A consumer brand sells floor care to households with hard floors and low rugs. It wants a robot that sweeps, vacuums and wipes in one pass, and will have it made under contract. The buyers have pets, little time and low furniture. The robot must clean in straight rows, in the dark too, map the rooms, stop at stairs and find its dock. Water must stop when the robot stops. Owners empty and fill it without tools, and clear hair from the brushes with a screwdriver at most.

It must fit three things that the brand already sells:
- **Dock:** 19 V, with an infrared beacon. Its two contacts are 234 mm apart and 28 mm above the floor, and meet the robot's rear.
- **Battery pack:** 14.4 V, 3,200 mAh, 69 x 37 x 37 mm.
- **Mop holder:** two clips, 222 mm apart, 82 mm behind the robot's centre.

The maker moulds plastics and assembles small appliances by hand with powered screwdrivers. It has no two-material moulding.

| Target | Limit |
|---|---|
| Yearly volume | 100,000 |
| Factory price without dock | 75 euros at most |
| Height | 110 mm at most |
| Width and length, bristles excluded | 360 mm at most |
| Mass, empty | 2.8 kg at most |
| Water; dust | 350 ml; 200 ml at least |
| Load of water and dust to drive with | 0.46 kg |
| Speed | 0.25 m/s at least |
| Sealed suction at its source | 6 kPa at least |
| Rated power | 65 W |
| Running time at full power | 35 min at least |
| Thresholds and rug edges | 8 mm |
| Sideways knock at the highest point | 50 N |
| Safety | IEC 60335-2-2 |

The designer's answer:

**What the numbers ask for**

The pack holds 14.4 V x 3.2 Ah = 46 Wh. At the rated 65 W that is 42 minutes, and those 65 W are all I have to share out. The fan gets 45 W, the main roller 8 W, the wheels 3 W each and the side brush 1 W. The scanner, obstacle sensor and pump take about 3 W together. By these ratings that makes 63 W and leaves 2 W for the controller.

Empty, the robot weighs about 2.4 kg; with 0.46 kg in the tank it presses on the floor with 28 N. A soft rug may resist with 15% of that, about 4 N. Edges ask for more, and I come back to them.

**Where things go**

Working in the dark rules out a camera as the only guide. A rotating laser scanner sees in the dark, but must stand above everything else. The body's top lies at 79 mm and the scanner's guard at 100 mm, inside the 110.

Dust and water could have separate containers, with the dust bin lifted out of the top. That means a second seat, a second latch and a lid beside the scanner. One drawer at the rear, divided inside, needs one latch and leaves the middle free. Its price is balance, because the load sits far behind the wheels.

I put the axles 2 mm behind the centre, the caster's swivel 118 mm ahead of them and the main roller 27 mm behind. By my mass budget, the full robot's weight then lies only 3 mm ahead of the axles, and that counts two steel blocks of 190 g in the nose, 117 mm ahead. Without them it would lie (2.83 x 3 - 0.38 x 117) / 2.45 = 15 mm behind the axles, and the robot would sit on its tail. A rear roller would also hold it up, but it would run through the wet track and take weight off the driven tyres. Sawn flat bar is cheap, so I accept 0.38 kg of it.

**Driving over edges**

The tyres are 66 mm across and 18 wide. At 85 rpm they give 0.29 m/s. Brushless wheel motors would run longer, but the price aim decides for brushed 370 cans with Hall encoders and three moulded gear stages: 4 x 4 x 3.17 = 50.7 to 1. The cans are wound to turn at 4,310 rpm under rated load at 12 V, when the pack is almost empty; wound for 14.4 V, they would give at most 0.29 x 12 / 14.4 = 0.24 m/s there. At higher voltage the controller holds the speed by the encoders. Each wheel has 0.2 N m rated, so the pair pushes with 12 N, and 0.55 N m at the current limit. That limit is 0.84 A, as the faster winding takes 14.4 / 12 = 1.2 times the current for the same torque.

At that limit the last mesh carries 0.55 / 0.0152 = 36 N. With module 0.8 and a 5 mm face, the pinion's root sees about 36 / (5 x 0.8 x 0.3) = 30 MPa. The first stages' module of 0.5 and face of 2.5 mm would see 96 MPa at the same force, too much for nylon. Nylon and acetal alternate along this train.

The gear case is also the suspension arm, in glass-filled nylon. It drops the wheel 25 mm to follow the floor when the body rides up. Its spring pulls with 9.3 N at 44 mm from the pivot. At the tyre, 65 mm away, that is 6.3 N. The empty body puts some 7 N on each arm, so on flat floor the arms stay on their stops and the robot keeps its height.

The caster's roller has a radius of only 11 mm. Its swivel body is a dome whose underside is 6.5 mm up, so it slides onto a higher edge first. The roller still has to climb 6.5 mm, which takes 2.2 times its load. Empty, with the weight some 25 mm ahead of the axles, that load is 23.2 x 25 / 109.5 = 5.3 N, so the climb takes 12 N. The tyres carry 18 N and need a friction coefficient of 0.66. That is close. To climb 8 mm themselves, both at once, they need √(33² - 25²) / 25 = 0.86, unless their tread hooks the edge.

**Keeping the air path tight while the roller moves**

A roller fixed in the chassis would dig into rugs. Mine hangs in a housing that floats about a cross axis, from 0.3 mm below floor level to 5 mm above. It is 38 mm across and 133 long, with soft fins, and turns at 1,150 rpm from a 365 motor through 7.3 to 1.

Its spout rises by some 9.5 mm at the tank, further than a foam ring can follow. A rubber boot, folded back on itself, rolls with it. The tank squeezes two 3 mm foam gaskets to 2 mm as it goes home. Air passes a rubber flap, the dirt, a pleated filter across the room's whole mouth, and the fan, then leaves through the left grille. The fan is a bought blower rated at 7 kPa, in rubber grommets. Its winding reaches full speed at 12 V, where it draws 45 / 12 = 3.8 A, and its driver holds it there at higher voltage. With full speed only at 14.4 V, an almost empty pack would leave 7 x (12 / 14.4)² = 4.9 kPa, as pressure goes with the square of speed.

**Water**

A wick would go on wetting the floor at a standstill, so a small diaphragm pump meters the water. It sits in a dry corner of the tank and feeds three drip holes through grooves in a welded bottom plate. Two spring pins power it when the tank is home.

**Edges, walls and stairs**

One side brush at the front right reaches some 45 mm past the rim. A second would cost another motor and gear train, so the price aim leaves it out; the left dish is closed with a welded blank. The bumper moves 4 mm against two light springs and breaks a light barrier on either side. Three infrared sensors look down for stairs, and a switch above each arm reports a hanging wheel.

**Making it**

At 100,000 a year the large housings are moulded ABS, mostly 1.6 to 2 mm thick. The chassis parts at its widest level, 22 mm up. All wells open downward, so only the dirt window needs a slide. Without two-material moulding, soft parts are separate: tyres are stretched over keyed rims, and the scraper and rub strip are glued on. The axle is cold headed. Motors, fan, pump, scanner, pack, sensors, bearings and screws are bought.

**Leads, assembly and service**

One board lies across the front, with keyed sockets along its edges. Long leads run in slotted posts to the rear. The scanner's lead has a 200 mm loop, so it is plugged with the top standing beside the robot.

Wheel, brush and roller drives are built as modules. The wheels enter from below, the roller housing and side brush drive from above. Fan and board follow, then the top and the bumper. Pack, hatch, roller, guard and side brush go in last from below.

The tank slides out by hand. The roller's guard opens with two tabs, the caster pulls out, and the side brush has one screw.

**Check against the brief**

- **Volume:** not shown; every made piece has a series process, but mould cavities and assembly hours must be worked out.
- **Price:** not costed. It decides the brushed motors and the single side brush.
- **Height:** met, 100 mm.
- **Width and length:** met, 325 x 323 mm over the rub strip.
- **Mass:** met, about 2.4 kg.
- **Water and dust:** to be tested; I estimate 410 and 250 ml.
- **Load of 0.46 kg:** to be tested. Only 28 x 3 / 110 = 0.8 N stays on the caster, with no mop holder counted, so its weight, a slope or a hard start may lift the nose. The brand must tell me the holder's weight: at the clips, 0.8 x 110 / 80 = 1.1 N is enough, and the nose then needs more steel.
- **Speed:** met by the motors' rating, even at 12 V: 4,310 / 50.7 = 85 rpm, or 0.29 m/s. A test under load at 12 V is still to confirm the winding.
- **Suction:** met from 12 V up, 7 kPa by the fan's rating, or about 6.6 kPa with the fan set lower for the rated power.
- **Power:** missed at full load. Each wheel motor draws 0.4 A, not 3 / 12 = 0.25 A, and all loads together 5.7 A x 12 V = 68 W. The fan must be set some 4 W lower, which leaves about 6.6 kPa, and the total then tested.
- **Running time:** met, 42 minutes on nominal capacity, or 40 at 68 W.
- **Edges of 8 mm:** not shown, for the grip above. The tyres need a grippier compound or a larger radius, and then a test.
- **Knock of 50 N:** to be tested. Three posts share it at a height of 19.5 mm, which bends each at 11 MPa, but each hangs on one small screw.
- **Dock, pack and mop clips:** met by position: contacts 234 mm apart and across the 28 mm level, a well of 72 x 39 mm, catches 222 mm apart and 82 mm back; docking and wiping are to be tested.
- **Rows, mapping and stairs:** to be tested with the firmware.
- **Water stopping:** to be tested, since the pump's valves must hold back the tank's own head. If they leak, its outlet needs a spring-loaded valve.
- **Emptying, filling and hair:** met; the tank, its lid and its plug open by hand, and the brushes need one screwdriver.
- **IEC 60335-2-2:** to be tested.

Some weak spots stay open. Nothing senses a touch on the scanner's guard, so the robot can wedge itself under a low shelf; it needs a touch switch there, which isn't in the model yet. The roller has no encoder; a jam shows only in its current, at which the controller must cut it. The tyre clears the gear case's nearest foot by 0.7 mm, of which the axle's end play can take 0.5; the rest must be set against the moulding tolerances.

design.py (build123d, millimetres) builds the pieces and their assembly, and ends with product, the parts list, where each made piece names the folder of its shop programs. Its other words: bodies: what moves as one, the first standing still; joins: how the copies of a body hold; joints: a tree, each at 0 in the pose drawn; stops: copies that meet at the end of a range; couples: gears, screws, belts and cables; followers: pushed along until they touch; rolls: how it runs on the floor; springs: their two ends; cables: drawn only; order: each copy with the way it comes from, and how far; show: about six seconds of the product at work; along: threaded on before the wire is fixed; slings: cloth or cord fast to two bodies; bends: pressed aside as the other moves; limbs: a latch, tab or flap that bends as part of its piece; yearly: how many are made in a year; spec: the ratings, loads, sizes and flows of such a product; turn: leaves its place by turning; drives: what moves each axis; tools: tool points with their payload. Part 1 of 4:

FILE: design.py
"""Robot vacuum and mop. It drives toward -y, and +x is its own left."""
import math
from functools import cache

from build123d import *


# ---- Mouldings
DRAFT, CASE_DRAFT = 0.6, 1.2
LEAD_IN = 1.5  # degrees, at the mouth of a seat
WALL = 2
THIN = 1.6
SEAM = 0.2  # gap round hatches and covers
SMALL, LARGE = 2.2, 2.6  # thread-forming screws for plastics
PILOT = {SMALL: 1.8, LARGE: 2.15}
BOSS = {SMALL: 4.6, LARGE: 5.6}
CLEAR = {SMALL: 2.5, LARGE: 2.9}
HEAD_ROOM = {SMALL: 4.6, LARGE: 5.3}

# ---- Chassis
BELLY = 10  # floor clearance
RIM_Z = 19.5  # where the ramps end
SPLIT = 22  # the chassis is widest here
RIM_TOP = 25
DECK = 75  # underside of the top shell
BAY_TOP = DECK - SEAM
REAR_R = 156.9
RIM_ZONES = [(142, None), (145.5, -116), (REAR_R, 26.5)]  # radius, and the y where it starts
FRONT_RAMP, SIDE_RAMP, REAR_RAMP = (96, 142), (124, 143), (138, REAR_R)  # radii at foot and head
SIDE_RAMP_Y = -52
BRUSH = (98.5, -87.4)  # side brush on the right, blank on the left
DISH_HOLE = 21
DISH_LOBE = (149.4, -44)  # the rim bulges round each dish: radius, angle
RIM_NOTCH = (143.5, 6.2)
PAD_BLANK = (26.5, 58, -139, -102)  # seams of the blanked charging pads
PAD_INNER = (29, 55, -124, -104.5)
PAD_MARKS = [(53, -116), (-31, -116)]
SHELL_TOWERS = [(64.6, -109), (-64.6, -109), (-73, -18), (89.5, -16.5), (121.5, 85), (-121.5, 85)]
TOWER_TOP, TOWER_BORE = 64, 6.4
MOP_POCKET = [(102, 79, 1.5), (114.5, 77, 1.5), (115.5, 86, 6), (109.5, 101, 1.5)]  # takes the mop holder's clip
CLIFFS = [(146, -90), (149, -13.5), (149, -166.5)]  # radius, angle
CLIFF_L, CLIFF_W, CLIFF_Z, CLIFF_H = 24, 7, 21, 7
LEDGE_Z = 14.4  # hatch and covers are screwed up against this level
WEIGHT, WEIGHT_BAR, WEIGHT_Z, WEIGHT_HOLE = (43, -115), (30, 25), (21.5, 55.5), 7  # steel in the nose balances the full tank
SIDE_FORKS, MIDDLE_FORK, FORK_Z, FORK_SLOT = [(90.5, 30), (102.5, 69)], (22, -8), (41, 49), 3.6  # carry the long leads

# ---- Battery
HATCH = [(15, -13.5, 2), (-68, -13.5, 2), (-68, -65, 4), (-53, -79, 50), (-30, -89.5, 30), (15, -89.5, 2)]
HATCH_PANEL = (-64, 11, -76, -25)
HATCH_SCREWS = [(-37.5, -81.5), (8, -81.5), (-55, -20), (2.5, -20)]
PACK_AT, PACK_L, PACK_W = (-23.5, -53), 69, 37  # four 18650 cells, two by two
PACK_Z, PAD = 14, (50, 18)
PACK_ROOF = PACK_Z + PACK_W
PLUG_WELL, PLUG_ROOF, PACK_PLUG, PACK_SOCKET = (-33, 3, -86.6, -70), 30, (-15, -81.3), (14.4, 8)  # with the pack lifted out, a finger passes each end of its plug

# ---- Drive wheels; places are (y, z)
AXLE, ARM_PIVOT, WHEEL_MOTOR = (2, 33), (-63, 24), (-47, 33)
TYRE_R, TYRE_W, TYRE_X, TREAD, BLOCKS = 33, 18, 107, 2.5, 16
RIM_R, RIM_KEYS = 28, 6
ARM_X = 117  # inner face of the gear case
ARM_DROP = 22  # degrees, 25 mm at the tyre
HORN, HORN_R, HORN_T = (-47, 68), 4, 3  # spring anchor
HORN_SLOT = (-53.5, -28)
SPRING_POST_Y = 40
PIVOT_PIN, PIVOT_PIN_L, PIVOT_PIN_X = 3, 40, 84
PIVOT_SADDLES = [87.2, 106.4, 121.6]  # the arm hangs between the last two
WHEEL_WELL = (96.5, 117.6, -33, 40)
WELL_ROOF, MOTOR_ROOF = 67.5, 46.5
MOTOR_BAY = [(80.5, -67.4, 2), (123, -67.4, 3), (134.2, -55, 2), (134.2, -31.5, 2), (80.5, -31.5, 2)]
ARM_SLOT = [(115, -55, 1), (135, -55, 3), (135, -16, 10), (137.5, -7, 10), (137.5, 24, 4), (115, 24, 1)]
COVER = [(70, -67.2, 11), (122.9, -67.2, 3), (133.4, -55.6), (116.3, -55.6), (116.3, -33.4), (96.3, -33.4), (96.3, -21.2), (70, -21.2, 11)]
COVER_SCREWS = [(76, -59), (89.5, -25.5)]
FINGER, FINGER_D, FINGER_X = (-47.5, 64.3), 3.4, 121.2  # works the drop switch in the last 3 mm of the drop
DROP_SWITCH, SWITCH_CASE = (122.6, -27.25), (5.8, 6.5, 12.8)  # stands on end

# ---- Gears: (module, teeth, profile shift)
PINION, BIG = (0.5, 12, 0.3), (0.5, 48, -0.3)
STOUT_PINION, AXLE_GEAR = (0.8, 12, 0.3), (0.8, 38, -0.3)
IDLER, ROLLER_GEAR, BRUSH_GEAR = (0.8, 26, -0.3), (0.8, 22, 0.3), (0.5, 36, -0.3)
FACE, STOUT_FACE = 2.5, 5
FIRST_H, SECOND_H = 6.4, 8.5  # heights of the two compound gears
LEVEL = [THIN + 0.4, THIN + 3.3, THIN + 6.7]  # undersides of the gear stages above the case's outer face
BRUSH_LEVEL = [THIN + 0.4, THIN + 4, THIN + 7.6]  # this train is folded: its second wheel passes 0.8 over the motor's pinion
GEAR_PIN, LONG_PIN, SHORT_PIN = 2, 14, 12
PIN_HOLE, PIN_FLOOR, PIN_FOOT = GEAR_PIN - 0.02, 0.7, 2  # blind in both halves of a case; a foot deepens the first pin's hole
ARM_FOOT = 0.3  # the tyre runs past this foot, so it is low
GEAR_BORE = GEAR_PIN + 0.1  # at full play the contact ratio of the finest mesh is still 1.3
ARM_DEPTH, BRUSH_DEPTH, ROLLER_DEPTH = 12.2, 10.9, 9.3  # inside the cases

# ---- Caster
CASTER, CASTER_WELL_R, CASTER_ROOF = (0, -116), 24.3, 31
CASTER_R, CASTER_RIM, CASTER_WHEEL_R, CASTER_WHEEL_W, TRAIL = 23, 26, 11, 20, 8.5
STEM_D, STEM_FOOT, STEM_TOP = 4, 23.7, 40
COLLAR_Z, SWIVEL_BORE, SWIVEL_TOP = (29.2, 30), 12, 38

# ---- Main roller; places are (y, z)
ROLLER, ROLLER_R, ROLLER_HALF = (29, 19), 19, 66.5
CORE_D, CORE_WALL, FINS, FIN_ROOT, FIN_TWIST = 24, 1.5, 14, 15, 75
FIN_T = (1.1, 0.7)  # at root and tip: the fins fold before they can drag the float down
ROLLER_MOTOR, FLOAT_PIVOT, FLOAT_STOP = (8, 50), (-8, 27), (14, 24)
FLOAT_SINK, FLOAT_LIFT, PEG_D = 0.5, 7.9, 4  # degrees: 0.3 mm down and 5 mm up at the roller
ROLLER_BAY = (86.5, 4.5)  # half width, front edge
DRIVE_END, IDLE_WALL, IDLE_END = -70.4, 74, 85.5
TROUGH_R, SILL = 20.5, 12.2  # the housing stands on the guard at the sill
HOUSING_SCREWS = [(4.2, 15.6), (53.8, 15.6)]
SADDLE_X, CAP_SCREW = 88.7, (90.6, 3)
CAP_Z, CAP_T = FLOAT_PIVOT[1] + PEG_D / 2 + 0.05, 3.2
SPOUT_HALF, SPOUT_Z, SPOUT_Y = 26, (23.5, 40.5), (51.8, 61)
BEAD, BEAD_Y = 0.7, SPOUT_Y[1] - 1.4  # round the spout's end; the boot's collar lies behind it
BOOT_WALL, BOOT_OUT, BOOT_RISE = 0.9, 4.3, 7  # its outer sleeve stands off the spout all round, and further at the top
GUARD_HALF, GUARD_Y = 85.8, (5.2, 61)
GUARD_ARC = [(3, 11.1), (43, 2.5), (63, 3.9)]
GUARD_MOUTH = (69.5, 11, 43.5)
SKID_X, SKID_W, SKID_Y = 77.5, 5, (19, 54.5)
TAB_X, TAB_W, TAB_Z = 46, 22, (2.8, 4.6)
TAB_Y, TAB_ARM, TAB_BAR, BARB_Z, TAB_BARB = (57.5, 59.3), 8, (9.6, 11.8), 18.6, 0.7  # each tab rocks on two torsion bars
HOOK_W, HOOK_Y, HOOK_Z, GUARD_PINS = 10, (7.5, 8.6, 9.9), (14.4, 15.9), [(60, 54.6), (-60, 54.6)]
BLOCK, BLOCK_X, BLOCK_L = 12, 69.5, 8.5  # the roller's bearing block

# ---- Side brush
BRUSH_ARMS, BRUSH_REACH = (-87, 33, 153), 76
HUB_R, HUB_Z, HUB_TOP = 13.5, 12.5, 18.8
HUB_GATE = (6.5, 0)  # on a rib, clear of the bearing's nose
TUFT_W, TUFT_T, TUFT_ROOT, TUFT_SLOPE = 4.5, 1.5, (20.5, 12.4), 38  # root: radius, height of the underside
BRUSH_CASE_Z = 39.5
BRUSH_MOUNTS = [(67.5, -88), (113.5, -76)]

# ---- Bumper
BUMPER_Z, BUMPER_R, BUMPER_IN, BUMPER_END = (21.5, 77.2), (160.8, 159.9), (157.8, 158.35), 21
BUMPER_TRAVEL = 4
TOP_Z = 79.3
STRIP_Z, STRIP_IN = 19, 149.3
STRIP_SCREWS = [(156, -90 + side * angle) for angle in (10, 31, 57, 86) for side in (1, -1)]
RUB_Z, RUB_R = (25.5, 32), 162.5
WINDOW_HALF, WINDOW_Z, WINDOW_BACK = 38.5, (33, 66), -143
BROW_HALF, BROW_Z = 15, 60.5
GUIDE_PIN, GUIDE_D, GUIDE_SLANT = (151, 13), 3, 35  # struck from the side, that side's pin rides 2.5 mm inward and 3.6 back
STRIP_TONGUE = -25  # angle of the tongues that hold the bumper's strip down
BUMPER_SPRING, BUMPER_SPRING_Y = (47, 46), (-147, -132)  # x, z
BARRIER, BARRIER_Z, KEY_PEG = (68, -120), 31, 4.6  # light barriers; pegs beside their screws keep them straight
SENSOR_Y, SENSOR_SCREW, SENSOR_Z = -137.5, (20, -124), 40
WALL_SENSOR, WALL_SENSOR_Z = (-121, -63), 55  # looks out through the bumper's right side

# ---- Top
SHELL_R, SHELL_Z, SHELL_START, SHELL_FRONT_R = 160, 19.8, 27, 152.3
LID_R = 145.3
LID_SCREWS = [(30, -136), (-30, -136), (108, 84), (-108, 84)]
LID_BOSS_Z = 71
GRILLE_Y, GRILLE_Z, GRILLE_PITCH, GRILLE_HOLE = (34, 73), (25, 67), (3.5, 3.2), 2.4
SCANNER, SCANNER_D, SCANNER_Z, HEIGHT = (0, 22), 56, 60, 100
SCANNER_EARS = [(36, angle) for angle in (60, 120, 240, 300)]
CAP_POSTS, CAP_POST = [(33.4, angle) for angle in (90, 210, 330)], (5, 9)  # narrow to the beam, deep against a knock
EAR_Z = 68
KEYS, KEY_D, KEY_WEB = [(-10, -87), (10, -87)], 12, 3

# ---- Air path
FAN, FAN_R, FAN_Z, FAN_EYE = (51, -28), 34, (49.5, 63.5), 30
FAN_EARS = [(3, -44), (88, -56)]
FAN_EAR_T, GROMMET = 1.5, (5, 8, 12, 1.8)  # the ears float in grommets: bore, groove, flange, its thickness
DUCT_SCREWS = [(FAN[0] + side * 22.7, FAN[1]) for side in (1, -1)]
DUCT_X, DUCT_Y, DUCT_Z = (31.6, 70.4), (8, 64), (50, 73.2)
EXHAUST = [(70.4, 8), (93, 8), (93, 44), (120, 44), (126.5, 51), (135.5, 51), (135.5, 33), (165, 33), (165, 74), (112, 74), (100, 62), (70.4, 62)]
HOOD, HOOD_Z, HOOD_GAP = [*EXHAUST[6:9], (124, 74), (135.5, 53)], 25.5, 2  # the exhaust's end reaches down behind the whole grille
BULKHEAD = (62.7, 65.2)
GASKET_WEB, GASKET_T, DUCT_EAR = 3.2, 3, 2
INLET, INLET_Z = (2 * SPOUT_HALF - 1, SPOUT_Z[1] - SPOUT_Z[0] + BOOT_RISE - 1), (sum(SPOUT_Z) + BOOT_RISE) / 2  # the tank's dirt window spans the spout's whole rise
BOOT_FLANGE = 2
APRON_HALF, APRON_Z = 34.5, 13.6  # the bulkhead reaches down this far round the window

# ---- Tank
TANK_SIDE = [(92, 66), (94, 89), (103, 125)]
TANK_FRONT = TANK_SIDE[0][1]
TANK_STEP = 2  # rides on the bay's ledges
OVERTRAVEL = 0.8  # the tank goes this far past its place, so that the latch clicks
TANK_Z, TANK_R, PLATE_R = (12, 72.9), 157.6, 130.5
DUST_X, DUST_Y, PUMP_BAY_Y, DIVIDER = 68, 106, 97, 1.4
FILTER_TOP, FILTER_T, FILTER_TILT, FILTER_BARS = 59.5, 9, 3, (40, -12, -64)  # it fills the dust room's mouth, and rises from the outlet to the right
OUTLET = (35, 66.5, 60, 70.3)
HINGE_X, HINGE, HINGE_LUG, LID_OPEN = (-70, 15), (62.6, 70.4), 5.6, 104  # the dust lid's two knuckles
CATCH_Y, CATCH_Z, CATCH_W, CATCH_NIB = 97, 61, 12, 0.75  # its catch hangs down the tank's right side
PUMP, PUMP_W, PUMP_H, PUMP_PORT, PUMP_Z, DRAIN = (80, 86), 16, 40, 4, 26, (73.5, 102.5)
DRIPS = [(-64, 90), (0, 90), (64, 90)]
CHANNEL, WELD_RIB, STRAINER_D = (2.6, 0.9), (1, 0.6), 6  # width, depth
LADDER_R, LADDER = 138, (47.5, 51.5, 55.5, 59.5, 63.5)  # ribs under the tank's rear corners: radius, angles
FILL, FILL_D = (-68, 122), 14
GRIP = [(-42, 131.5), (42, 131.5), (32, 155.5, 2), (0, 159.6, 120), (-32, 155.5, 2)]
GRIP_Z, GRIP_SCREWS = 18.5, [(30, 141), (-30, 141)]
LATCH_HALF, LATCH_Y, LATCH_Z, LATCH_TRAVEL = 12, (149, 156.4), (36, 72), 3
THUMB_HALF, THUMB_Z = 9, (46, 60)
FASCIA_HALF = 104.3
PUMP_CONTACT = (80, 31)  # x, z

# ---- Electrics
BOARD_Z, BOARD_T = 59, 1.6
BOARD = [(-57, -124, 3), (57, -124, 3), (57, -102, 2), (72, -102, 3), (72, -65, 3), (-5, -65, 2), (-5, -38, 3), (-68, -38, 3), (-68, -102, 3), (-57, -102, 2)]
BOARD_SCREWS = [(-43, -96), (15, -104), (-45, -55), (-14, -52)]
BOARD_REST = (58, -80)
# Keyed sockets: place, series, pins, and the way that the plug leaves (None: upward). Plugs that are alike carry like signals.
SOCKETS = {"battery": ((-68, -56), "VH", 3, 180), "right wheel": ((-68, -74), "PH", 6, 180), "left wheel": ((72, -76), "PH", 6, 0), "side brush": ((-68, -92), "PH", 2, 180),
           "roller": ((-29, -38), "XH", 2, 90), "fan": ((29, -65), "XH", 6, 90), "pump": ((13, -65), "PH", 3, 90), "charge": ((-41, -38), "XH", 3, 90),
           "scanner": ((-13, -43), "PicoBlade", 5, None), "object sensor": ((-19, -111), "PicoBlade", 6, None), "front cliff": ((-31, -119), "PicoBlade", 4, None),
           "left cliff": ((64, -97), "PicoBlade", 4, None), "right cliff": ((-54, -85), "PicoBlade", 4, None), "wall": ((-54, -79), "PicoBlade", 4, None),
           "left barrier": ((51, -108), "PicoBlade", 4, None), "right barrier": ((-51, -108), "PicoBlade", 4, None), "left drop": ((64, -90), "PicoBlade", 2, None),
           "right drop": ((-54, -73), "PicoBlade", 2, None), "left dock": ((2, -69), "PicoBlade", 3, None), "right dock": ((-52, -42.5), "PicoBlade", 3, None),
           "loudspeaker": ((-61.5, -43), "GH", 2, None)}
SPEAKER, SPEAKER_D, SPEAKER_Z = (-120, 62), 28, 27
CONTACT, CONTACT_Z, CONTACT_W, CONTACT_T = (150.6, 43), 36, 9, 0.4  # charging contacts: radius, angle
CONTACTS = [CONTACT, (CONTACT[0], 180 - CONTACT[1])]
CONTACT_FOOT, CONTACT_REACH, CONTACT_LEG, CONTACT_BEND = 4, 9.2, 15, 0.8
RECEIVER_H = 8  # an infrared receiver for the dock's beacon sits on each contact


# ---------------------------------------------------------------- sketches and features

def polar(r, angle, about=(0, 0)):
    return about[0] + r * math.cos(math.radians(angle)), about[1] + r * math.sin(math.radians(angle))


def lean(height, draft=DRAFT):
    """What a wall of this height gains or loses by its draft."""
    return height * math.tan(math.radians(draft))


def flip(points, hand=-1):
    return [(hand * p[0], *p[1:]) for p in points]


def both(points):
    return [*points, *flip(points)]


def outline(corners):
    """A sketch through corners (x, y) or (x, y, radius)."""
    if sum(a[0] * b[1] - a[1] * b[0] for a, b in zip(corners, [*corners[1:], corners[0]])) < 0:
        corners = corners[::-1]
    points, edges, ends = [Vector(c[0], c[1]) for c in corners], [], []
    for k, corner in enumerate(corners):
        here = points[k]
        back, on = (points[k - 1] - here).normalized(), (points[(k + 1) % len(points)] - here).normalized()
        r, half = corner[2] if len(corner) > 2 else 0, math.acos(max(back.dot(on), -1)) / 2
        ends.append((here + back * (r / math.tan(half)), here + (back + on).normalized() * (r / math.sin(half) - r), here + on * (r / math.tan(half))) if r else (here, None, here))
    for (a, middle, b), after in zip(ends, ends[1:] + ends[:1]):
        if middle:
            edges.append(Edge.make_three_point_arc(a, middle, b))
        edges.append(Edge.make_line(b, after[0]))
    return Face(Wire(edges))


def rect(x0, x1, y0, y1, r=0):
    return outline([(x0, y0, r), (x1, y0, r), (x1, y1, r), (x0, y1, r)])


def patch(at, width, height, r=0):
    return rect(at[0] - width / 2, at[0] + width / 2, at[1] - height / 2, at[1] + height / 2, r)


def disc(at, d):
    return Face(Wire.make_circle(d / 2, Plane((at[0], at[1], 0))))


def discs(places, d):
    return [disc(at, d) for at in places]


def segment(r, y):
    """The part of a circle about the origin that lies behind y."""
    if y is None:
        return disc((0, 0), 2 * r)
    x = math.sqrt(r * r - y * y)
    return Face(Wire([Edge.make_line((-x, y), (x, y)), Edge.make_three_point_arc((x, y), (0, r), (-x, y))]))


def hull(rings, more=0):
    """The sketch that a band takes round circles (x, y, radius)."""
    rings, touched = [(x, y, r + more) for x, y, r in rings], []
    for angle in range(0, 360, 2):
        u, v = polar(1, angle + 0.7)
        ring = max(rings, key=lambda c: c[0] * u + c[1] * v + c[2])
        if ring not in touched[-1:]:
            touched.append(ring)
    touched = touched[1:] if touched[0] == touched[-1] else touched
    pairs = list(zip(touched, touched[1:] + touched[:1]))
    normals = [math.degrees(math.atan2(b[1] - a[1], b[0] - a[0]) - math.acos((a[2] - b[2]) / math.dist(a[:2], b[:2]))) for a, b in pairs]
    edges = []
    for k, (a, b) in enumerate(pairs):
        sweep = (normals[k] - normals[k - 1]) % 360
        edges.append(Edge.make_three_point_arc(*(polar(a[2], normals[k - 1] + sweep * f, a) for f in (0, 0.5, 1))))
        edges.append(Edge.make_line(polar(a[2], normals[k], a), polar(b[2], normals[k], b)))
    return Face(Wire(edges))


def slot(a, b, width):
    return hull([(*a, width / 2), (*b, width / 2)])


def oval(at, width, height):
    return slot(*((at[0] + side * (width - height) / 2, at[1]) for side in (-1, 1)), height)


def grown(face, by):
    bigger = Face(face.outer_wire().offset_2d(by, kind=Kind.INTERSECTION))
    return bigger if bigger.normal_at().Z > 0 else -bigger


def frame(face, width):
    return Face(face.outer_wire(), [grown(face, -width).outer_wire()])


def radial(face, r, angle):
    """A sketch drawn about the origin with x outward, set at radius r and that angle."""
    return face.moved(Rot(0, 0, angle) * Pos(r, 0))


ACROSS, ALONG = Plane.YZ, Plane.XZ  # sketches in (y, z) with heights along x; in (x, z) with heights along -y


def pad(sketch, start, end, draft=DRAFT, on=Plane.XY, mode=Mode.ADD):
    """Extrudes from one height to another, narrowing by the draft as it goes."""
    plane, way = on.offset(start), on.z_dir * math.copysign(1, end - start)
    faces = [f.moved(plane.location) for f in (sketch if isinstance(sketch, list) else [sketch])]
    faces = [f if f.normal_at().dot(way) > 0 else -f for f in faces]
    return extrude(faces, abs(end - start), way, taper=draft, mode=mode)


def cut(sketch, start, end, draft=DRAFT, on=Plane.XY):
    return pad(sketch, start, end, draft, on, Mode.SUBTRACT)


def prism(sketch, start, end, draft=DRAFT, on=Plane.XY):
    """The same shape as a loose solid, to be trimmed before it is used."""
    return pad(sketch, start, end, draft, on, Mode.PRIVATE)


def spin(corners, at=(0, 0), mode=Mode.ADD):
    """Revolves a profile of (radius, z) about the upright through a place."""
    return revolve(outline(corners).moved(Pos(*at) * Plane.XZ.location), Axis((*at, 0), (0, 0, 1)), mode=mode)


def spun(corners, at=(0, 0)):
    return spin(corners, at, Mode.PRIVATE)


def screw_bosses(places, size, root, top, depth):
    """Bosses that are BOSS across at their free end, with a pilot hole from there."""
    pad(discs(places, BOSS[size] + 2 * lean(abs(top - root))), root, top)
    cut(discs(places, PILOT[size] + lean(depth) / 2), top, top - math.copysign(depth, top - root))


def lead_in(at, d, mouth, way, size=0.4, on=Plane.XY):
    """Chamfers the mouth of a hole that runs from there the positive or the negative way."""
    cut(disc(at, d + 2 * size), mouth, mouth + way * 1.5 * size, 35, on)


def seat(at, d, mouth, floor, land=2.9, relief=0):
    """A bore that grips: straight for a land at its floor, then, behind a chamfer if it is relieved, opening toward its mouth."""
    start = floor + math.copysign(land, mouth - floor)
    step = [(d / 2 + relief, start + math.copysign(2 * relief, mouth - floor))] if relief else []
    spin([(0, floor), (d / 2, floor), (d / 2, start), *step, (d / 2 + relief + lean(abs(mouth - start), LEAD_IN), mouth), (0, mouth)], at, Mode.SUBTRACT)


def handed(part, hand):
    if hand > 0:
        return part
    with BuildPart() as other:
        add(part)
        mirror(about=Plane.YZ, mode=Mode.REPLACE)
    return other.part


# ---------------------------------------------------------------- gear trains

def centres(a, b):
    return a[0] * (a[1] + b[1]) / 2


def tip_radius(gear):
    return gear[0] * (gear[1] / 2 + 1 + gear[2])


def between(a, to_a, b, to_b):
    """The place at these distances from a and b, to the right of the line from a to b."""
    d = math.dist(a, b)
    return polar(to_a, math.degrees(math.atan2(b[1] - a[1], b[0] - a[0]) - math.acos((to_a**2 + d**2 - to_b**2) / (2 * to_a * d))), a)


def bearing_of(a, b):
    return math.degrees(math.atan2(b[1] - a[1], b[0] - a[0]))


def teeth(gear):
    """Involute spur teeth, 20 degrees, with 0.16 module of backlash for each pair."""
    m, z, shift = gear
    alpha = math.radians(20)
    base, root, tip = m * z / 2 * math.cos(alpha), m * (z / 2 - 1.25 + shift), tip_radius(gear)

    def half(r):
        pressure = math.acos(base / max(r, base))
        return math.degrees((math.pi / 2 + 2 * shift * math.tan(alpha) - 0.08) / z + math.tan(alpha) - alpha - math.tan(pressure) + pressure)

    radii, edges = (root, m * z / 2 if root < base else (root + tip) / 2, tip), []
    for k in range(z):
        up, down = ([polar(r, k * 360 / z + side * half(r)) for r in radii] for side in (-1, 1))
        edges += [Edge.make_three_point_arc(*up), Edge.make_line(up[2], down[2]), Edge.make_three_point_arc(*down[::-1]),
                  Edge.make_line(down[0], polar(root, (k + 1) * 360 / z - half(root)))]
    return Face(Wire(edges))


def meshed(places, stages, last=0):
    """Each shaft's place and the angle at which its teeth fall into the next one's, from the last one's angle."""
    angles = [last]
    for a, b, (driver, driven) in list(zip(places, places[1:], stages))[::-1]:
        line = bearing_of(a, b)
        angles.append(line + (line + 180 + 180 / driven[1] - angles[-1]) * driven[1] / driver[1])
    return [Location((*at, 0), (0, 0, angle % 360)) for at, angle in zip(places, angles[::-1])]


def motor_screws(shafts, radius):
    return [polar(radius, bearing_of(shafts[0], shafts[1]) + side, shafts[0]) for side in (90, -90)]


def case_rings(shafts, stages, screws, motor):
    """Circles that a gear case closes round: gears, screw bosses and the heads of the motor's screws."""
    return ([(*at, round(tip_radius(stage[1]) + 2.25, 1)) for at, stage in zip(shafts[1:], stages)] + [(*at, 2.8) for at in screws]
            + [(*at, motor["screw"] + 2) for at in motor_screws(shafts, motor["pitch"])] + [(*shafts[0], 6.5)])


# Can motors: diameter, length, boss, shaft, tapped holes and their radius
MOTOR_TAP = 4
MOTOR_370 = dict(d=24.4, length=30.8, boss=6.4, shaft=2, screw=3, pitch=8.5)
MOTOR_365 = dict(d=27.7, length=32.6, boss=10, shaft=2.3, screw=2.5, pitch=8)
MOTOR_300 = dict(d=24.4, length=12.5, boss=6.4, shaft=2, screw=2, pitch=8.5)

ARM_STAGES = [(PINION, BIG), (PINION, BIG), (STOUT_PINION, AXLE_GEAR)]  # 50.7 to 1
ARM_SECOND = polar(centres(*ARM_STAGES[2]), 188, AXLE)
ARM_SHAFTS = [WHEEL_MOTOR, between(WHEEL_MOTOR, centres(PINION, BIG), ARM_SECOND, centres(PINION, BIG)), ARM_SECOND, AXLE]
ARM_SCREWS = [(-38, 45.5), (16.5, 20), (-11, 48)]
ARM_RINGS = case_rings(ARM_SHAFTS, ARM_STAGES, ARM_SCREWS, MOTOR_370)
ARM_ROOF = AXLE[1] + ARM_RINGS[2][2]
ARM_OUT = ARM_X + 2 * THIN + ARM_DEPTH
HORN_X = ARM_OUT - HORN_T / 2

BRUSH_STAGES = [(PINION, BIG), (PINION, BIG), (PINION, BRUSH_GEAR)]  # 48 to 1
BRUSH_SECOND = polar(centres(*BRUSH_STAGES[2]), 180, BRUSH)
BRUSH_FIRST = polar(centres(PINION, BIG), -96, BRUSH_SECOND)
BRUSH_SHAFTS = [polar(centres(PINION, BIG), 37, BRUSH_FIRST), BRUSH_FIRST, BRUSH_SECOND, BRUSH]
BRUSH_SCREWS = [(111.2, -86), (97.5, -74), (71.3, -95.6)]
BRUSH_RINGS = case_rings(BRUSH_SHAFTS, BRUSH_STAGES, BRUSH_SCREWS, MOTOR_300)

ROLLER_STAGES = [(PINION, BIG), (STOUT_PINION, IDLER), (IDLER, ROLLER_GEAR)]  # 7.3 to 1
ROLLER_FIRST = polar(centres(PINION, BIG), -15, ROLLER_MOTOR)
ROLLER_SHAFTS = flip([ROLLER_MOTOR, ROLLER_FIRST, between(ROLLER_FIRST, centres(*ROLLER_STAGES[1]), ROLLER, centres(*ROLLER_STAGES[2])), ROLLER])
ROLLER_SCREWS = flip([(-1.5, 50), (38.5, 33), (14.5, 16.5)])
ROLLER_RINGS = case_rings(ROLLER_SHAFTS, ROLLER_STAGES, ROLLER_SCREWS, MOTOR_365)
SOCKET_D, SQUARE = 11.6, 5.8  # the roller's drive socket


def gear_tray(rings, depth, shafts, undersides, screws, motor, foot=PIN_FOOT):
    """The motor's half of a gear case: floor, wall, seats for the motor and two gear pins, screw bosses."""
    pad(hull(rings), 0, THIN + depth, CASE_DRAFT)
    cut(hull(rings, -THIN), THIN + depth, THIN, CASE_DRAFT)
    screw_bosses(screws, SMALL, THIN, THIN + depth, 7.6)
    for at, z, sunk in zip(shafts[1:3], undersides, (foot, 0)):
        pad(disc(at, 4.1), THIN, z - 0.15)
        if sunk:
            pad(disc(at, 4.1), 0, -sunk, 0)
        cut(disc(at, PIN_HOLE), PIN_FLOOR - sunk, THIN + depth, 0)
        lead_in(at, PIN_HOLE, z - 0.15, -1, 0.3)
    cut([disc(shafts[0], motor["boss"] + 0.1), *discs(motor_screws(shafts, motor["pitch"]), motor["screw"] + 0.3)], 0, THIN, 0)


def gear_lid(rings, depth, shafts, tops, screws, pin, foot=PIN_FOOT):
    """The other half: a plate with bosses that take the pins and keep the gears in their places."""
    inner = THIN + depth
    pad(hull(rings), inner, inner + THIN, 0)
    for at, z, end in zip(shafts[1:3], tops, (PIN_FLOOR - foot + pin, PIN_FLOOR + pin)):
        pad(disc(at, 4.1), inner, z + 0.15)
        if end > inner + 0.5:
            pad(disc(at, 4.1), inner + THIN, end + 1.4, 0)
        cut(disc(at, PIN_HOLE), 0, end + 0.2, 0)
        lead_in(at, PIN_HOLE, z + 0.15, 1, 0.5)
    cut(discs(screws, CLEAR[SMALL]), 0, inner + THIN, 0)


def make_pinion(shaft):
    with BuildPart() as pinion:
        pad(teeth(PINION), 0, FACE + 0.3, 0)
        Cylinder(shaft / 2 - 0.03, 10, mode=Mode.SUBTRACT)  # pressed on until the flat ram meets the shaft's end
        lead_in((0, 0), shaft - 0.06, 0, 1, 0.3)
    return pinion.part


def make_motor_pinion():
    return make_pinion(MOTOR_370["shaft"])


def make_roller_pinion():
    return make_pinion(MOTOR_365["shaft"])


def make_compound(small, height):
    with BuildPart() as gear:
        pad(teeth(BIG), 0, FACE, 0)
        pad(teeth(small), FACE, height, 0)
        Cylinder(GEAR_BORE / 2, 20, mode=Mode.SUBTRACT)
        lead_in((0, 0), GEAR_BORE, 0, 1, 0.3)
    return gear.part


def make_first_gear():
    return make_compound(PINION, FIRST_H)


def make_second_gear():
    return make_compound(STOUT_PINION, SECOND_H)


def webbed_wheel(gear, hub):
    """A stout gear, cored from both sides to a web in its middle."""
    pad(teeth(gear), 0, STOUT_FACE, 0)
    groove = frame(disc((0, 0), gear[0] * gear[1] - 6), (gear[0] * gear[1] - 6 - hub) / 2)
    cut(groove, 0, 1.5, 0)
    cut(groove, STOUT_FACE, STOUT_FACE - 1.5, 0)


def make_idler_gear():
    with BuildPart() as gear:
        webbed_wheel(IDLER, 5)
        Cylinder(GEAR_BORE / 2, 20, mode=Mode.SUBTRACT)
        lead_in((0, 0), GEAR_BORE, 0, 1, 0.3)
    return gear.part


def make_axle_gear():
    with BuildPart() as gear:
        webbed_wheel(AXLE_GEAR, 9.4)
        pad(disc((0, 0), 9.4), 0, LEVEL[0] - LEVEL[2])
        seat((0, 0), AXLE_SEAT - 0.06, LEVEL[0] - LEVEL[2], STOUT_FACE, 6, 0.3)  # pressed on the axle's knurl
    return gear.part


def make_roller_gear():
    with BuildPart() as gear:
        pad(teeth(ROLLER_GEAR), 0, STOUT_FACE, 0)
        pad(disc((0, 0), SOCKET_D), 0, -6.1)
        cut(patch((0, 0), SQUARE + 0.3, SQUARE + 0.3, 1), -6.1, -0.6)
        cut(frame(disc((0, 0), 13), 2.8), STOUT_FACE, 2.2, 0)
        cut(disc((0, 0), 4.3), STOUT_FACE, -0.6)  # runs on the lid's stub
    return gear.part


BRUSH_GEAR_Z = BRUSH_CASE_Z - BRUSH_LEVEL[2]
BRUSH_SHAFT_D, BRUSH_SQUARE, HUB_FLOOR = 7, 4.8, 16.2


def make_brush_gear():
    with BuildPart() as gear:
        pad(teeth(BRUSH_GEAR), 0, FACE, 0)
        shoulder, end = BRUSH_GEAR_Z - HUB_TOP, BRUSH_GEAR_Z - HUB_FLOOR
        pad(disc((0, 0), BRUSH_SHAFT_D), FACE, shoulder)
        pad(patch((0, 0), BRUSH_SQUARE, BRUSH_SQUARE, 0.8), shoulder, end, 0)
        cut(disc((0, 0), PILOT[SMALL] + 0.05), end, end - 8)
        cut(disc((0, 0), 3), 0, end - 9)
    return gear.part


# ---------------------------------------------------------------- chassis

def rear_chamfer(lift=0):
    """All that lies above the flat belly and the chamfer round its rear."""
    return spun([(0, BELLY + lift), (REAR_RAMP[0], BELLY + lift, 40), (REAR_RAMP[1] + 2, RIM_Z + 1 + lift), (REAR_RAMP[1] + 2, RIM_Z + 2 + lift),
                 (230, RIM_Z + 2 + lift), (230, 95), (0, 95)])


@cache
def belly(lift=0):
    """All that lies above the underside, raised by lift: flat, ramps at the front, a dish on each side."""
    with BuildPart() as above:
        add(rear_chamfer(lift))
        wedge = [(0, 0), (3 * BRUSH[0], 3 * BRUSH[1]), (-3 * BRUSH[0], 3 * BRUSH[1])]
        for (foot, head), zone in ((SIDE_RAMP, rect(-240, 240, -240, SIDE_RAMP_Y + lift)), (FRONT_RAMP, outline(wedge))):
            start = foot - (head - foot) / (RIM_Z - BELLY)
            ramp = spun([(start, 0), (start, BELLY - 1 + lift), (head, RIM_Z + lift), (235, RIM_Z + lift), (235, 0)])
            add(ramp & prism(zone, -1, 30), mode=Mode.SUBTRACT)
        for at in both([BRUSH]):
            spin([(0, 0), (0, RIM_Z + lift), (20 + lift / 3, RIM_Z + lift, 22), (35 + lift / 3, 7.5 + lift), (35 + lift / 3, 0)], at, Mode.SUBTRACT)
    return above.part


@cache
def envelope():
    """The chassis's outline, drafted up and down from its widest level."""
    with BuildPart() as solid:
        for r, y in RIM_ZONES:
            pad(segment(r, y), SPLIT, DECK)
            pad(segment(r, y), SPLIT, BELLY - 1)
    return solid.part


@cache
def chassis_room():
    with BuildPart() as room:
        for r, y in RIM_ZONES:
            pad(segment(r - WALL, y and y + WALL), RIM_TOP + 1, BELLY)
        add(belly(WALL), mode=Mode.INTERSECT)
    return room.part


def bay_outline(side, front):
    """The tank's plan with its sides moved out by side, and its front edge at front."""
    (x0, _), middle, (x1, y1) = TANK_SIDE
    half = [(x0 + side, front), (middle[0] + side, middle[1]), (2 * x1 - middle[0] + side, 2 * y1 - middle[1]), (2 * x1 - middle[0] + side, 200)]
    return outline(half + flip(half)[::-1])


def wells(wall=0):
    """The rooms that open downward; with a wall, the humps over them."""
    def well(face, roof):
        return prism(grown(face, wall) if wall else face, BELLY - 1, roof + wall)

    rooms = [well(grown(outline(HATCH), SEAM), LEDGE_Z), well(patch(PACK_AT, PACK_L + 3, PACK_W + 2, 3), PACK_ROOF),
             well(rect(*PLUG_WELL, 2), PLUG_ROOF), well(disc(CASTER, 2 * CASTER_WELL_R), CASTER_ROOF)]
    arch = outline([(AXLE[0] - 42 - wall, 0), (AXLE[0] - 42 - wall, 45 + wall / 2), (AXLE[0] - 22 - wall / 2, WELL_ROOF + wall, 20 + wall),
                    (AXLE[0] + 22 + wall / 2, WELL_ROOF + wall, 20 + wall), (AXLE[0] + 44 + wall, 45 + wall / 2), (AXLE[0] + 44 + wall, 0)])
    for hand in (1, -1):
        ledge = [(x - SEAM, y + math.copysign(SEAM, y - WHEEL_MOTOR[0]), r) for x, y, r in (COVER[-1], COVER[0])]
        ledge += [(100, ledge[1][1]), (100, ledge[0][1])]
        rooms += [well(outline(flip(ledge, hand)), LEDGE_Z), well(outline(flip(MOTOR_BAY, hand)), MOTOR_ROOF), well(outline(flip(ARM_SLOT, hand)), ARM_ROOF),
                  well(rect(hand * WHEEL_WELL[0], hand * WHEEL_WELL[1], *WHEEL_WELL[2:], 3), DECK) & prism(arch, -150, 150, 0, ACROSS),
                  well(outline(flip(ledge, hand)), LEDGE_Z + 3.6) & prism(rect(hand * 60, hand * 90, -80, wall - 63), BELLY - 2, SPLIT),  # where the cover rises into the dish
                  well(outline(flip(MOP_POCKET, hand)), SPLIT + 1), well(slot(*flip([RIM_NOTCH, (RIM_NOTCH[0] + 6, RIM_NOTCH[1])], hand), 4.5), SPLIT - 0.5)]
    return rooms


def bulkhead_notches():
    """Open downward: the roller's bay, the room for the guard's tabs to rise in, and the seat of the pump's contacts."""
    return [prism(rect(-ROLLER_BAY[0], ROLLER_BAY[0], ROLLER_BAY[1], BULKHEAD[1] + 3), BELLY - 1, APRON_Z),
            *(prism(rect(hand * APRON_HALF, hand * (ROLLER_BAY[0] - 0.3), BULKHEAD[0] - 2, BULKHEAD[1] + 2), BELLY - 1, SPLIT + 2) for hand in (1, -1)),
            prism(patch((PUMP_CONTACT[0], sum(BULKHEAD) / 2), 10.4, 5), BELLY - 1, PUMP_CONTACT[1] + 3)]


def round_spout(out, rise=0):
    """The spout's section, grown by out all round and by rise at the top."""
    return oval((0, (sum(SPOUT_Z) + rise) / 2), 2 * (SPOUT_HALF + out), SPOUT_Z[1] - SPOUT_Z[0] + 2 * out + rise)


GASKET_GAP = TANK_FRONT + lean(TANK_Z[1] - DUCT_Z[1]) - DUCT_Y[1]  # the tank squeezes its two gaskets by a third


def tank_face(ahead, z, x=0):
    """A plane that faces forward, and leans as the tank's front wall does."""
    return Plane(Location((x, TANK_FRONT + lean(TANK_Z[1] - z) - ahead, z), (90 + DRAFT, 0, 0)))


def behind_gaskets():
    return prism(patch((0, 0), 200, 120), 0, -150, 0, tank_face(GASKET_GAP, INLET_Z))


GASKET_OUT = BOOT_OUT + BOOT_FLANGE + 0.2  # where the inlet's gasket begins


def bulkhead_window():
    """The boot goes in through it from the tank's bay; behind it lies the seat of the boot's flange and of the gasket."""
    return (prism(round_spout(BOOT_OUT + 0.1, BOOT_RISE), -BULKHEAD[0] + 1, -200, 0, ALONG)
            + (prism(round_spout(GASKET_OUT + GASKET_WEB + 0.3, BOOT_RISE), -BULKHEAD[0], -200, 0, ALONG) & behind_gaskets()))


def fork(at, turn=0, tie=0):
    """A post with a slot from above, in which leads lie along y, or along x if it is turned. One prong runs on by tie into the wall beside it."""
    place = Location(at, turn)
    pad(place * patch((tie / 2, 0), FORK_SLOT + 4 + abs(tie), 2.3), BELLY, FORK_Z[1])
    cut(place * patch((0, 0), FORK_SLOT, 4), FORK_Z[1], FORK_Z[0])


def key_pegs(at, root, top, sides):
    """A rib beside a screw's boss, with pegs that enter the sensor's foot."""
    pegs = [(at[0] + side * KEY_PEG, at[1]) for side in sides]
    pad([slot(at, peg, 2.6) for peg in pegs], root, top)
    pad(discs(pegs, 1.8), top, top + THIN, 3)


def guide_lug():
    """The strip's pin rests in the corner between its front wall and its slanted flank."""
    front, root = GUIDE_PIN[1] - GUIDE_D / 2, RIM_ZONES[1][0] - 2.5
    corner = GUIDE_PIN[0] - lean(GUIDE_D / 2 + 0.2, 45 - GUIDE_SLANT / 2)
    return [(root, front - 3), (GUIDE_PIN[0] + 3.7, front - 3, 1), (GUIDE_PIN[0] + 3.7, front), (corner, front), (root, front + (corner - root) / lean(1, GUIDE_SLANT))]


def lead_notches():
    """Open upward: the ways out of the wells for the leads of the wheel motors."""
    return [prism(patch(at, 7, 15), MOTOR_ROOF + WALL, 21) for at in both([(MOTOR_BAY[0][0], WHEEL_MOTOR[0] + 3)])]


FASCIA_END = math.sqrt((TANK_R - lean(TANK_Z[1] - SPLIT))**2 - FASCIA_HALF**2)
GROMMET_Z = (FAN_Z[1] - FAN_EAR_T - GROMMET[3], FAN_Z[1] + GROMMET[3] - 0.2)  # the washer squeezes it a little
DROP_SWITCH_Z = ARM_ROOF + WALL + 0.3
LEVER = (DROP_SWITCH[1] - SWITCH_CASE[1] / 2 - 0.3, DROP_SWITCH_Z + 12)  # y, z of the hinge of the switch's lever

@cache
def make_chassis():
    with BuildPart() as chassis:
        pad(disc((0, 0), 330), BELLY - 1, RIM_TOP, 0)
        add(chassis_room(), mode=Mode.SUBTRACT)
        add(wells(WALL))
        with BuildPart():  # what stands on the floor, the same on both sides
            pad(patch((SADDLE_X, 3), 2.8, 32), BELLY, CAP_Z)  # saddle for the roller's float
            pad(rect(HORN_X - 1.6, HORN_X + 1.6, SPRING_POST_Y - lean(HORN[1] - BELLY), SPRING_POST_Y + 8), BELLY, HORN[1] + 4)
            pad(rect(HORN_X - 1.4, HORN_X + 1.4, 25, SPRING_POST_Y + 1), BELLY, ARM_ROOF)
            half = [(5.8, 0), (5.8, 4), (3.7, 4), (3.7, 2.4)]  # of a bumper spring's seat
            at = BUMPER_SPRING[0], BUMPER_SPRING_Y[1] - lean(BUMPER_SPRING[1] - BELLY)
            pad(Pos(*at) * outline(half + flip(half)[::-1]), BELLY, BUMPER_SPRING[1] + 5)
            pad(rect(CAP_SCREW[0], WHEEL_WELL[0], CAP_SCREW[1] - 2.4, CAP_SCREW[1] + 2.4), BELLY, CAP_Z)
            screw_bosses([CAP_SCREW], LARGE, BELLY, CAP_Z, 15)
            key_pegs(BARRIER, BELLY, BARRIER_Z, (1, -1))
            screw_bosses([BARRIER], SMALL, BELLY, BARRIER_Z, 9)
            pad([patch((WEIGHT[0] + x, WEIGHT[1]), 1.5, WEIGHT_BAR[1] - 3) for x in (-10, 10)] + [patch(WEIGHT, 20, 1.5)], BELLY, WEIGHT_Z[0])  # bed, fence and post of a weight
            pad(patch((WEIGHT[0], WEIGHT[1] + WEIGHT_BAR[1] / 2 + 1), 22, 1.7), BELLY, WEIGHT_Z[0] + 6)
            screw_bosses([WEIGHT], LARGE, BELLY, WEIGHT_Z[1] - 0.2, 10)
            for at, tie in zip(SIDE_FORKS, (2, -3)):
                fork(at, tie=tie)
            pad(patch(polar(2.5, -100, polar(*CONTACT)), 3, 2.6), BELLY, SPLIT + 2.5)  # ties the contact's boss to the mop pocket
            screw_bosses([polar(*CONTACT)], SMALL, BELLY, CONTACT_Z, 14)
            mirror(about=Plane.YZ)
        with BuildPart():  # bulkhead round the tank, screw towers and posts
            pad(bay_outline(TANK_STEP + 3, BULKHEAD[0] - lean(SPLIT - BELLY)), BELLY, BAY_TOP)
            pad(discs(SHELL_TOWERS, TOWER_BORE + 3.6), BELLY, TOWER_TOP)
            pad(patch((WHEEL_WELL[0] - 3, SHELL_TOWERS[3][1]), 6, 8.6), BELLY, TOWER_TOP)  # web to the wheel's well
            pad(disc(BOARD_SCREWS[0], 12.6), BELLY, BOARD_Z - 7)
            pad([patch(BOARD_REST, 9, 2.2), patch(BOARD_REST, 2.2, 9)], BELLY, BOARD_Z)
            pad(disc(SPEAKER, SPEAKER_D + 1), BELLY, SPEAKER_Z)
            fork(MIDDLE_FORK, 90)
            screw_bosses(flip(BRUSH_MOUNTS), LARGE, BELLY, BRUSH_CASE_Z - THIN, 16)
        add(belly() & envelope(), mode=Mode.INTERSECT)
        with BuildPart():  # outside the rim: pockets for the cliff sensors, the dishes' lobes, and the lugs that guide the bumper
            pad([radial(outline([(-5.3, -14), (5.2, -14, 5), (5.2, 14, 5), (-5.3, 14)]), *at) for at in CLIFFS], RIM_Z, SPLIT, 0)
            pad([radial(patch((0, 0), CLIFF_W + 3.2, CLIFF_L + 3.6, 4.9), *at) for at in CLIFFS], SPLIT, CLIFF_Z + CLIFF_H)
            lobe = outline([(-9.5, -21), (-0.6, -14, 9), (0, 0, 120), (-0.6, 14, 9), (-9.5, 21)])
            add(prism([radial(lobe, DISH_LOBE[0], angle) for angle in (DISH_LOBE[1], 180 - DISH_LOBE[1])], RIM_Z, SPLIT, 0) - chassis_room())
            tongues = [radial(rect(144.5, 152.5, -3.5, 3.5, 1.5), 0, angle) for angle in (STRIP_TONGUE, 180 - STRIP_TONGUE)]
            pad([outline(guide_lug()), outline(flip(guide_lug())), *tongues], SPLIT, SPLIT + 2.5, 0)
            pad([radial(rect(5, CONTACT_REACH - CONTACT_T - 0.1, -1.6, 1.6), *at) for at in CONTACTS], SPLIT, CONTACT_Z - 3)  # back the charging contacts

        add(wells(), mode=Mode.SUBTRACT)
        with BuildPart(mode=Mode.SUBTRACT):  # the tank's bay and the openings in its bulkhead
            pad(bay_outline(TANK_STEP + 0.4 + lean(DECK - SPLIT), BULKHEAD[1] - lean(DECK - SPLIT)), DECK, SPLIT)
            pad(bay_outline(0.4 + lean(SPLIT - BELLY + 1), BULKHEAD[1] + 0.4), BELLY - 1, SPLIT)
            add([*bulkhead_notches(), bulkhead_window()])
            pad(rect(DUCT_X[0] - 0.5, DUCT_X[1] + 0.5, BULKHEAD[0] - 1, BULKHEAD[1] + 1), DECK, DUCT_Z[0])
            pad([patch((x, sum(BULKHEAD) / 2), SHORT_PIN + 2, 5) for x in HINGE_X], DECK, HINGE[1] - 3.4)  # for the dust lid's knuckles and catch
            pad(rect(-112, -90, CATCH_Y - 10.5, 130), DECK, CATCH_Z - 7.5)
            for level in (DECK, BELLY - 1):  # the fascia's ends stop here
                reach = lean(abs(level - SPLIT))
                pad(rect(-FASCIA_HALF - 0.5 - reach, FASCIA_HALF + 0.5 + reach, FASCIA_END - OVERTRAVEL - reach, 140), level, SPLIT)
        with BuildPart(mode=Mode.SUBTRACT):  # holes and pockets
            pad([radial(rect(138, 145, -5.5, 5.5, 1.5), 0, angle) for angle in (DISH_LOBE[1] + 2, 178 - DISH_LOBE[1])], RIM_Z, RIM_Z + 0.5, 0)
            pad([radial(patch((0, 0), CLIFF_W + 0.35, CLIFF_L + 0.35, 3.5), *at) for at in CLIFFS], CLIFF_Z + CLIFF_H, CLIFF_Z)
            pad([radial(patch((0, 0), CLIFF_W - 2, CLIFF_L - 2, 2.4), *at) for at in CLIFFS], RIM_Z, CLIFF_Z, 0)
            pad(discs(both([BRUSH]), DISH_HOLE), RIM_Z - 1, RIM_Z + WALL + 1, 0)
            pad(discs(SHELL_TOWERS, TOWER_BORE), BELLY - 1, TOWER_TOP - WALL, 0.55)
            pad(discs(SHELL_TOWERS, CLEAR[LARGE]), TOWER_TOP - WALL, TOWER_TOP, 0)
            pad(disc(BOARD_SCREWS[0], 9), BELLY - 1, BOARD_Z - 9)
            add(prism(disc(SPEAKER, SPEAKER_D - 3), SPEAKER_Z, BELLY) & belly(WALL))
            add(lead_notches())
            seams = [frame(rect(hand * x0, hand * x1, y0, y1, 5), 0.7) for x0, x1, y0, y1 in (PAD_BLANK, PAD_INNER) for hand in (1, -1)]
            add(prism(seams + [patch(at, 0.6, 12) for at in PAD_MARKS], BELLY, SPLIT, 0) - belly(0.5))  # round the blanked charging pads

        with BuildPart():  # in and on the wheel wells: pivot saddles, switch pocket
            front, rear = MOTOR_BAY[0][1] - 0.6, ARM_PIVOT[0] + 3.2
            inner, middle, outer = PIVOT_SADDLES
            saddles = [rect(x - 1.3, x + 1.3, front, rear) for x in (inner, middle)] + [rect(outer - 1.5, outer + 1.9, front, rear + 2.8)]
            pad([*saddles, rect(inner, middle, ARM_PIVOT[0] + PIVOT_PIN / 2 - 0.2, rear)], MOTOR_ROOF + 1, ARM_PIVOT[1] - PIVOT_PIN / 2 - 0.1)  # a wall ties the two thin prongs
            pad(rect(MOP_POCKET[1][0] - 9, MOP_POCKET[1][0] + 2, 81.3, 82.7), SPLIT + 2, SPLIT - 5)  # catches the mop holder's clip
            pad(patch((DROP_SWITCH[0], DROP_SWITCH[1] + 0.1), 9, 8.9), ARM_ROOF + 1, DROP_SWITCH_Z + 7)
            mirror(about=Plane.YZ)
        with BuildPart():  # bosses on the humps
            pad(discs(HATCH_SCREWS + both(COVER_SCREWS), BOSS[LARGE] + 0.2), LEDGE_Z + 1, LEDGE_Z + 8.6)
            screw_bosses(BOARD_SCREWS[:1], SMALL, BOARD_Z - 8, BOARD_Z, 7)
            screw_bosses(BOARD_SCREWS[1:2], SMALL, CASTER_ROOF + 1, BOARD_Z, 11)
            screw_bosses(BOARD_SCREWS[2:], SMALL, PACK_ROOF + WALL, BOARD_Z, 6)
            screw_bosses(both([SENSOR_SCREW]), SMALL, CASTER_ROOF + 1, SENSOR_Z, 7)
            for at, root in zip(FAN_EARS, (PACK_ROOF + WALL, MOTOR_ROOF + WALL)):  # a post through each grommet, and a cross under it
                pad([patch(at, 11, 1.4), patch(at, 1.4, 11)], root, GROMMET_Z[0])
                pad(disc(at, GROMMET[0] + lean(2 * (GROMMET_Z[0] - root))), root, GROMMET_Z[1])
                cut(disc(at, PILOT[LARGE] + 0.05), GROMMET_Z[1], GROMMET_Z[1] - 9)
            key_pegs(WALL_SENSOR, MOTOR_ROOF + WALL, WALL_SENSOR_Z, (1,))
            screw_bosses([WALL_SENSOR], SMALL, MOTOR_ROOF + WALL, WALL_SENSOR_Z, 6.4)
            pad(disc(CASTER, SWIVEL_BORE + 3.8), CASTER_ROOF + 1, SWIVEL_TOP)
        with BuildPart(mode=Mode.SUBTRACT):
            pad(slot(ARM_PIVOT, (ARM_PIVOT[0], ARM_PIVOT[1] - 2), PIVOT_PIN + 0.2), PIVOT_PIN_X - 1, PIVOT_PIN_X + PIVOT_PIN_L + 0.3, 0, ACROSS)
            pad(rect(HORN_X - HORN_T / 2 - 0.6, HORN_X + HORN_T / 2 + 0.6, *HORN_SLOT), ARM_ROOF, ARM_ROOF + WALL, 0)
            pad(rect(FINGER_X - 0.6, HORN_X, FINGER[0] - FINGER_D / 2 - 0.6, FINGER[0] + FINGER_D / 2 + 0.6), ARM_ROOF, ARM_ROOF + WALL, 0)
            pad(patch(DROP_SWITCH, SWITCH_CASE[0] + 0.35, SWITCH_CASE[1] + 0.35), DROP_SWITCH_Z + 7, DROP_SWITCH_Z)
            pad(patch(DROP_SWITCH, 3.9, 12), DROP_SWITCH_Z + 7, DROP_SWITCH_Z)
            pad(patch((HORN_X, SPRING_POST_Y + 7), 5, 6), HORN[1] + 4, HORN[1] - 1)  # the spring's hook lies behind this tooth
            pad(patch((SADDLE_X, FLOAT_STOP[0]), 5, PEG_D + 1), CAP_Z, FLOAT_STOP[1] - PEG_D / 2 - lean(FLOAT_STOP[0] - FLOAT_PIVOT[0], FLOAT_SINK))
            pad(slot(FLOAT_PIVOT, (FLOAT_PIVOT[0], CAP_Z), PEG_D + 0.2), SADDLE_X - 2, SADDLE_X + 2, 0, ACROSS)
            mirror(about=Plane.YZ)
            pad(discs(HATCH_SCREWS + both(COVER_SCREWS), PILOT[LARGE] + 0.05), LEDGE_Z + 8.6, LEDGE_Z)
            pad(disc(BOARD_SCREWS[1], 2.8), CASTER_ROOF, BOARD_Z - 12.5)
            pad(disc(CASTER, SWIVEL_BORE + 0.1), CASTER_ROOF, SWIVEL_TOP)
            pad(patch(PACK_PLUG, PACK_SOCKET[0] + 0.2, PACK_SOCKET[1] + 0.2), PLUG_ROOF, PLUG_ROOF + WALL, 0)
    return chassis.part


def screw_cups(places):
    pad(discs(places, HEAD_ROOM[LARGE] + 2.8), BELLY + 1, LEDGE_Z)
    cut(discs(places, HEAD_ROOM[LARGE]), BELLY - 1, LEDGE_Z - THIN, 0)
    cut(discs(places, CLEAR[LARGE]), BELLY, LEDGE_Z, 0)


def make_battery_hatch():
    with BuildPart() as hatch:
        pad(outline(HATCH), BELLY, BELLY + WALL, 0)
        screw_cups(HATCH_SCREWS)
        cut(outline([(HATCH_PANEL[0], -62), (-47, HATCH_PANEL[2]), (HATCH_PANEL[1], HATCH_PANEL[2]), (HATCH_PANEL[1], HATCH_PANEL[3], 1), (HATCH_PANEL[0], HATCH_PANEL[3], 1)]),
            BELLY, BELLY + 0.4, 0)  # recess for the rating label
    return hatch.part


def make_battery_pad():
    with BuildPart() as foam:
        pad(patch((0, 0), *PAD, 2), 0, 3, 0)
    return foam.part


@cache
def make_wheel_cover(hand=1):
    with BuildPart() as cover:
        pad(outline(COVER), BELLY - 1, RIM_TOP, 0)
        add(belly(WALL), mode=Mode.SUBTRACT)
        pad([patch((x, ARM_PIVOT[0]), 2.2, 6.4) for x in PIVOT_SADDLES], BELLY, ARM_PIVOT[1] - PIVOT_PIN / 2 - 0.1)  # close the pivot's saddles
        pad(rect(PIVOT_SADDLES[0] - 5, PIVOT_SADDLES[2], ARM_PIVOT[0] - 0.7, ARM_PIVOT[0] + 0.7), BELLY, RIM_Z)
        screw_cups(COVER_SCREWS)
        add(belly(), mode=Mode.INTERSECT)
    return handed(cover.part, hand)


def make_left_wheel_cover():
    return make_wheel_cover(1)


def make_right_wheel_cover():
    return make_wheel_cover(-1)


def make_counterweight():
    with BuildPart() as weight:  # sawn from flat bar
        pad(patch((0, 0), *WEIGHT_BAR), 0, WEIGHT_Z[1] - WEIGHT_Z[0], 0)
        cut(disc((0, 0), WEIGHT_HOLE), 0, WEIGHT_Z[1] - WEIGHT_Z[0], 0)
    return weight.part


def make_dish_blank():
    r = DISH_HOLE / 2 - 0.1
    with BuildPart() as blank:
        spin([(0, 0), (r - 0.4, 0), (r, 0.4), (r, WALL), (r + 1.2, WALL), (r + 1.2, WALL + 1.2), (r - 1.5, WALL + 1.2), (r - 1.5, 1.5), (0, 1.5)])
    return blank.part


# ---------------------------------------------------------------- wheel modules: z runs outward from the gear case's inner face

AXLE_SEAT, AXLE_JOURNAL, AXLE_TIP, JOURNAL_PLAY = 5, 6, 4, 0.04
AXLE_Z = [-16.5, -7.7, LEVEL[0], THIN + ARM_DEPTH, THIN + ARM_DEPTH + 4.2]  # ends of wheel seat, journal, gear seat and tip
INNER_BUSH, OUTER_BUSH = (6, 10, 6), (4, 8, 4)
INNER_BUSH_Z, OUTER_BUSH_Z = -7, THIN + ARM_DEPTH + 0.3


@cache
def make_arm(hand=1):
    with BuildPart() as arm:
        gear_tray(ARM_RINGS, ARM_DEPTH, ARM_SHAFTS, LEVEL, ARM_SCREWS, MOTOR_370, ARM_FOOT)
        add(prism(hull([(*ARM_PIVOT, 3.5), (WHEEL_MOTOR[0] - 1, WHEEL_MOTOR[1] - 1.5, 8)]), 0, 3, 0) - prism(hull(ARM_RINGS, -1), -1, 4, 0))
        pad(disc(ARM_PIVOT, 7), 0, PIVOT_SADDLES[1] + 1.5 - ARM_X)
        seat(ARM_PIVOT, PIVOT_PIN - 0.03, -10, 3, 6)
        pad(disc(AXLE, INNER_BUSH[1] + 4), 0, INNER_BUSH_Z)
        seat(AXLE, INNER_BUSH[1] - 0.08, INNER_BUSH_Z, INNER_BUSH_Z + INNER_BUSH[2])
        cut(disc(AXLE, AXLE_JOURNAL + 0.6), -1, THIN, 0)
        pad(frame(disc(AXLE, 34), 1.3), 0, -2.8, 0)  # keeps hair from the axle
    return handed(arm.part, hand)


@cache
def make_arm_lid(hand=1):
    outer = 2 * THIN + ARM_DEPTH
    with BuildPart() as lid:
        gear_lid(ARM_RINGS, ARM_DEPTH, ARM_SHAFTS, [LEVEL[0] + FIRST_H, LEVEL[1] + SECOND_H], ARM_SCREWS, LONG_PIN, ARM_FOOT)
        horn = hull([(*HORN, HORN_R), (HORN[0] + 0.5, 42, 5), (WHEEL_MOTOR[0] - 1, WHEEL_MOTOR[1], 5.2)])
        pad(horn, outer - THIN, outer, 0)
        add(prism(horn, outer - HORN_T, outer - THIN, 0) - prism(hull(ARM_RINGS, SEAM), 0, outer, 0))
        cut(disc((HORN[0] + 0.8, HORN[1]), 2.4), outer - HORN_T, outer, 0)  # the spring's hook
        pad(disc(FINGER, FINGER_D + 0.1), outer - HORN_T, FINGER_X - ARM_X)
        pad(disc(AXLE, OUTER_BUSH[1] + 3.6), outer, OUTER_BUSH_Z + OUTER_BUSH[2] + 1.2)
        seat(AXLE, OUTER_BUSH[1] - 0.08, THIN + ARM_DEPTH, OUTER_BUSH_Z + OUTER_BUSH[2])
    return handed(lid.part, hand)


def make_left_arm():
    return make_arm(1)


def make_right_arm():
    return make_arm(-1)


def make_left_arm_lid():
    return make_arm_lid(1)


def make_right_arm_lid():
    return make_arm_lid(-1)
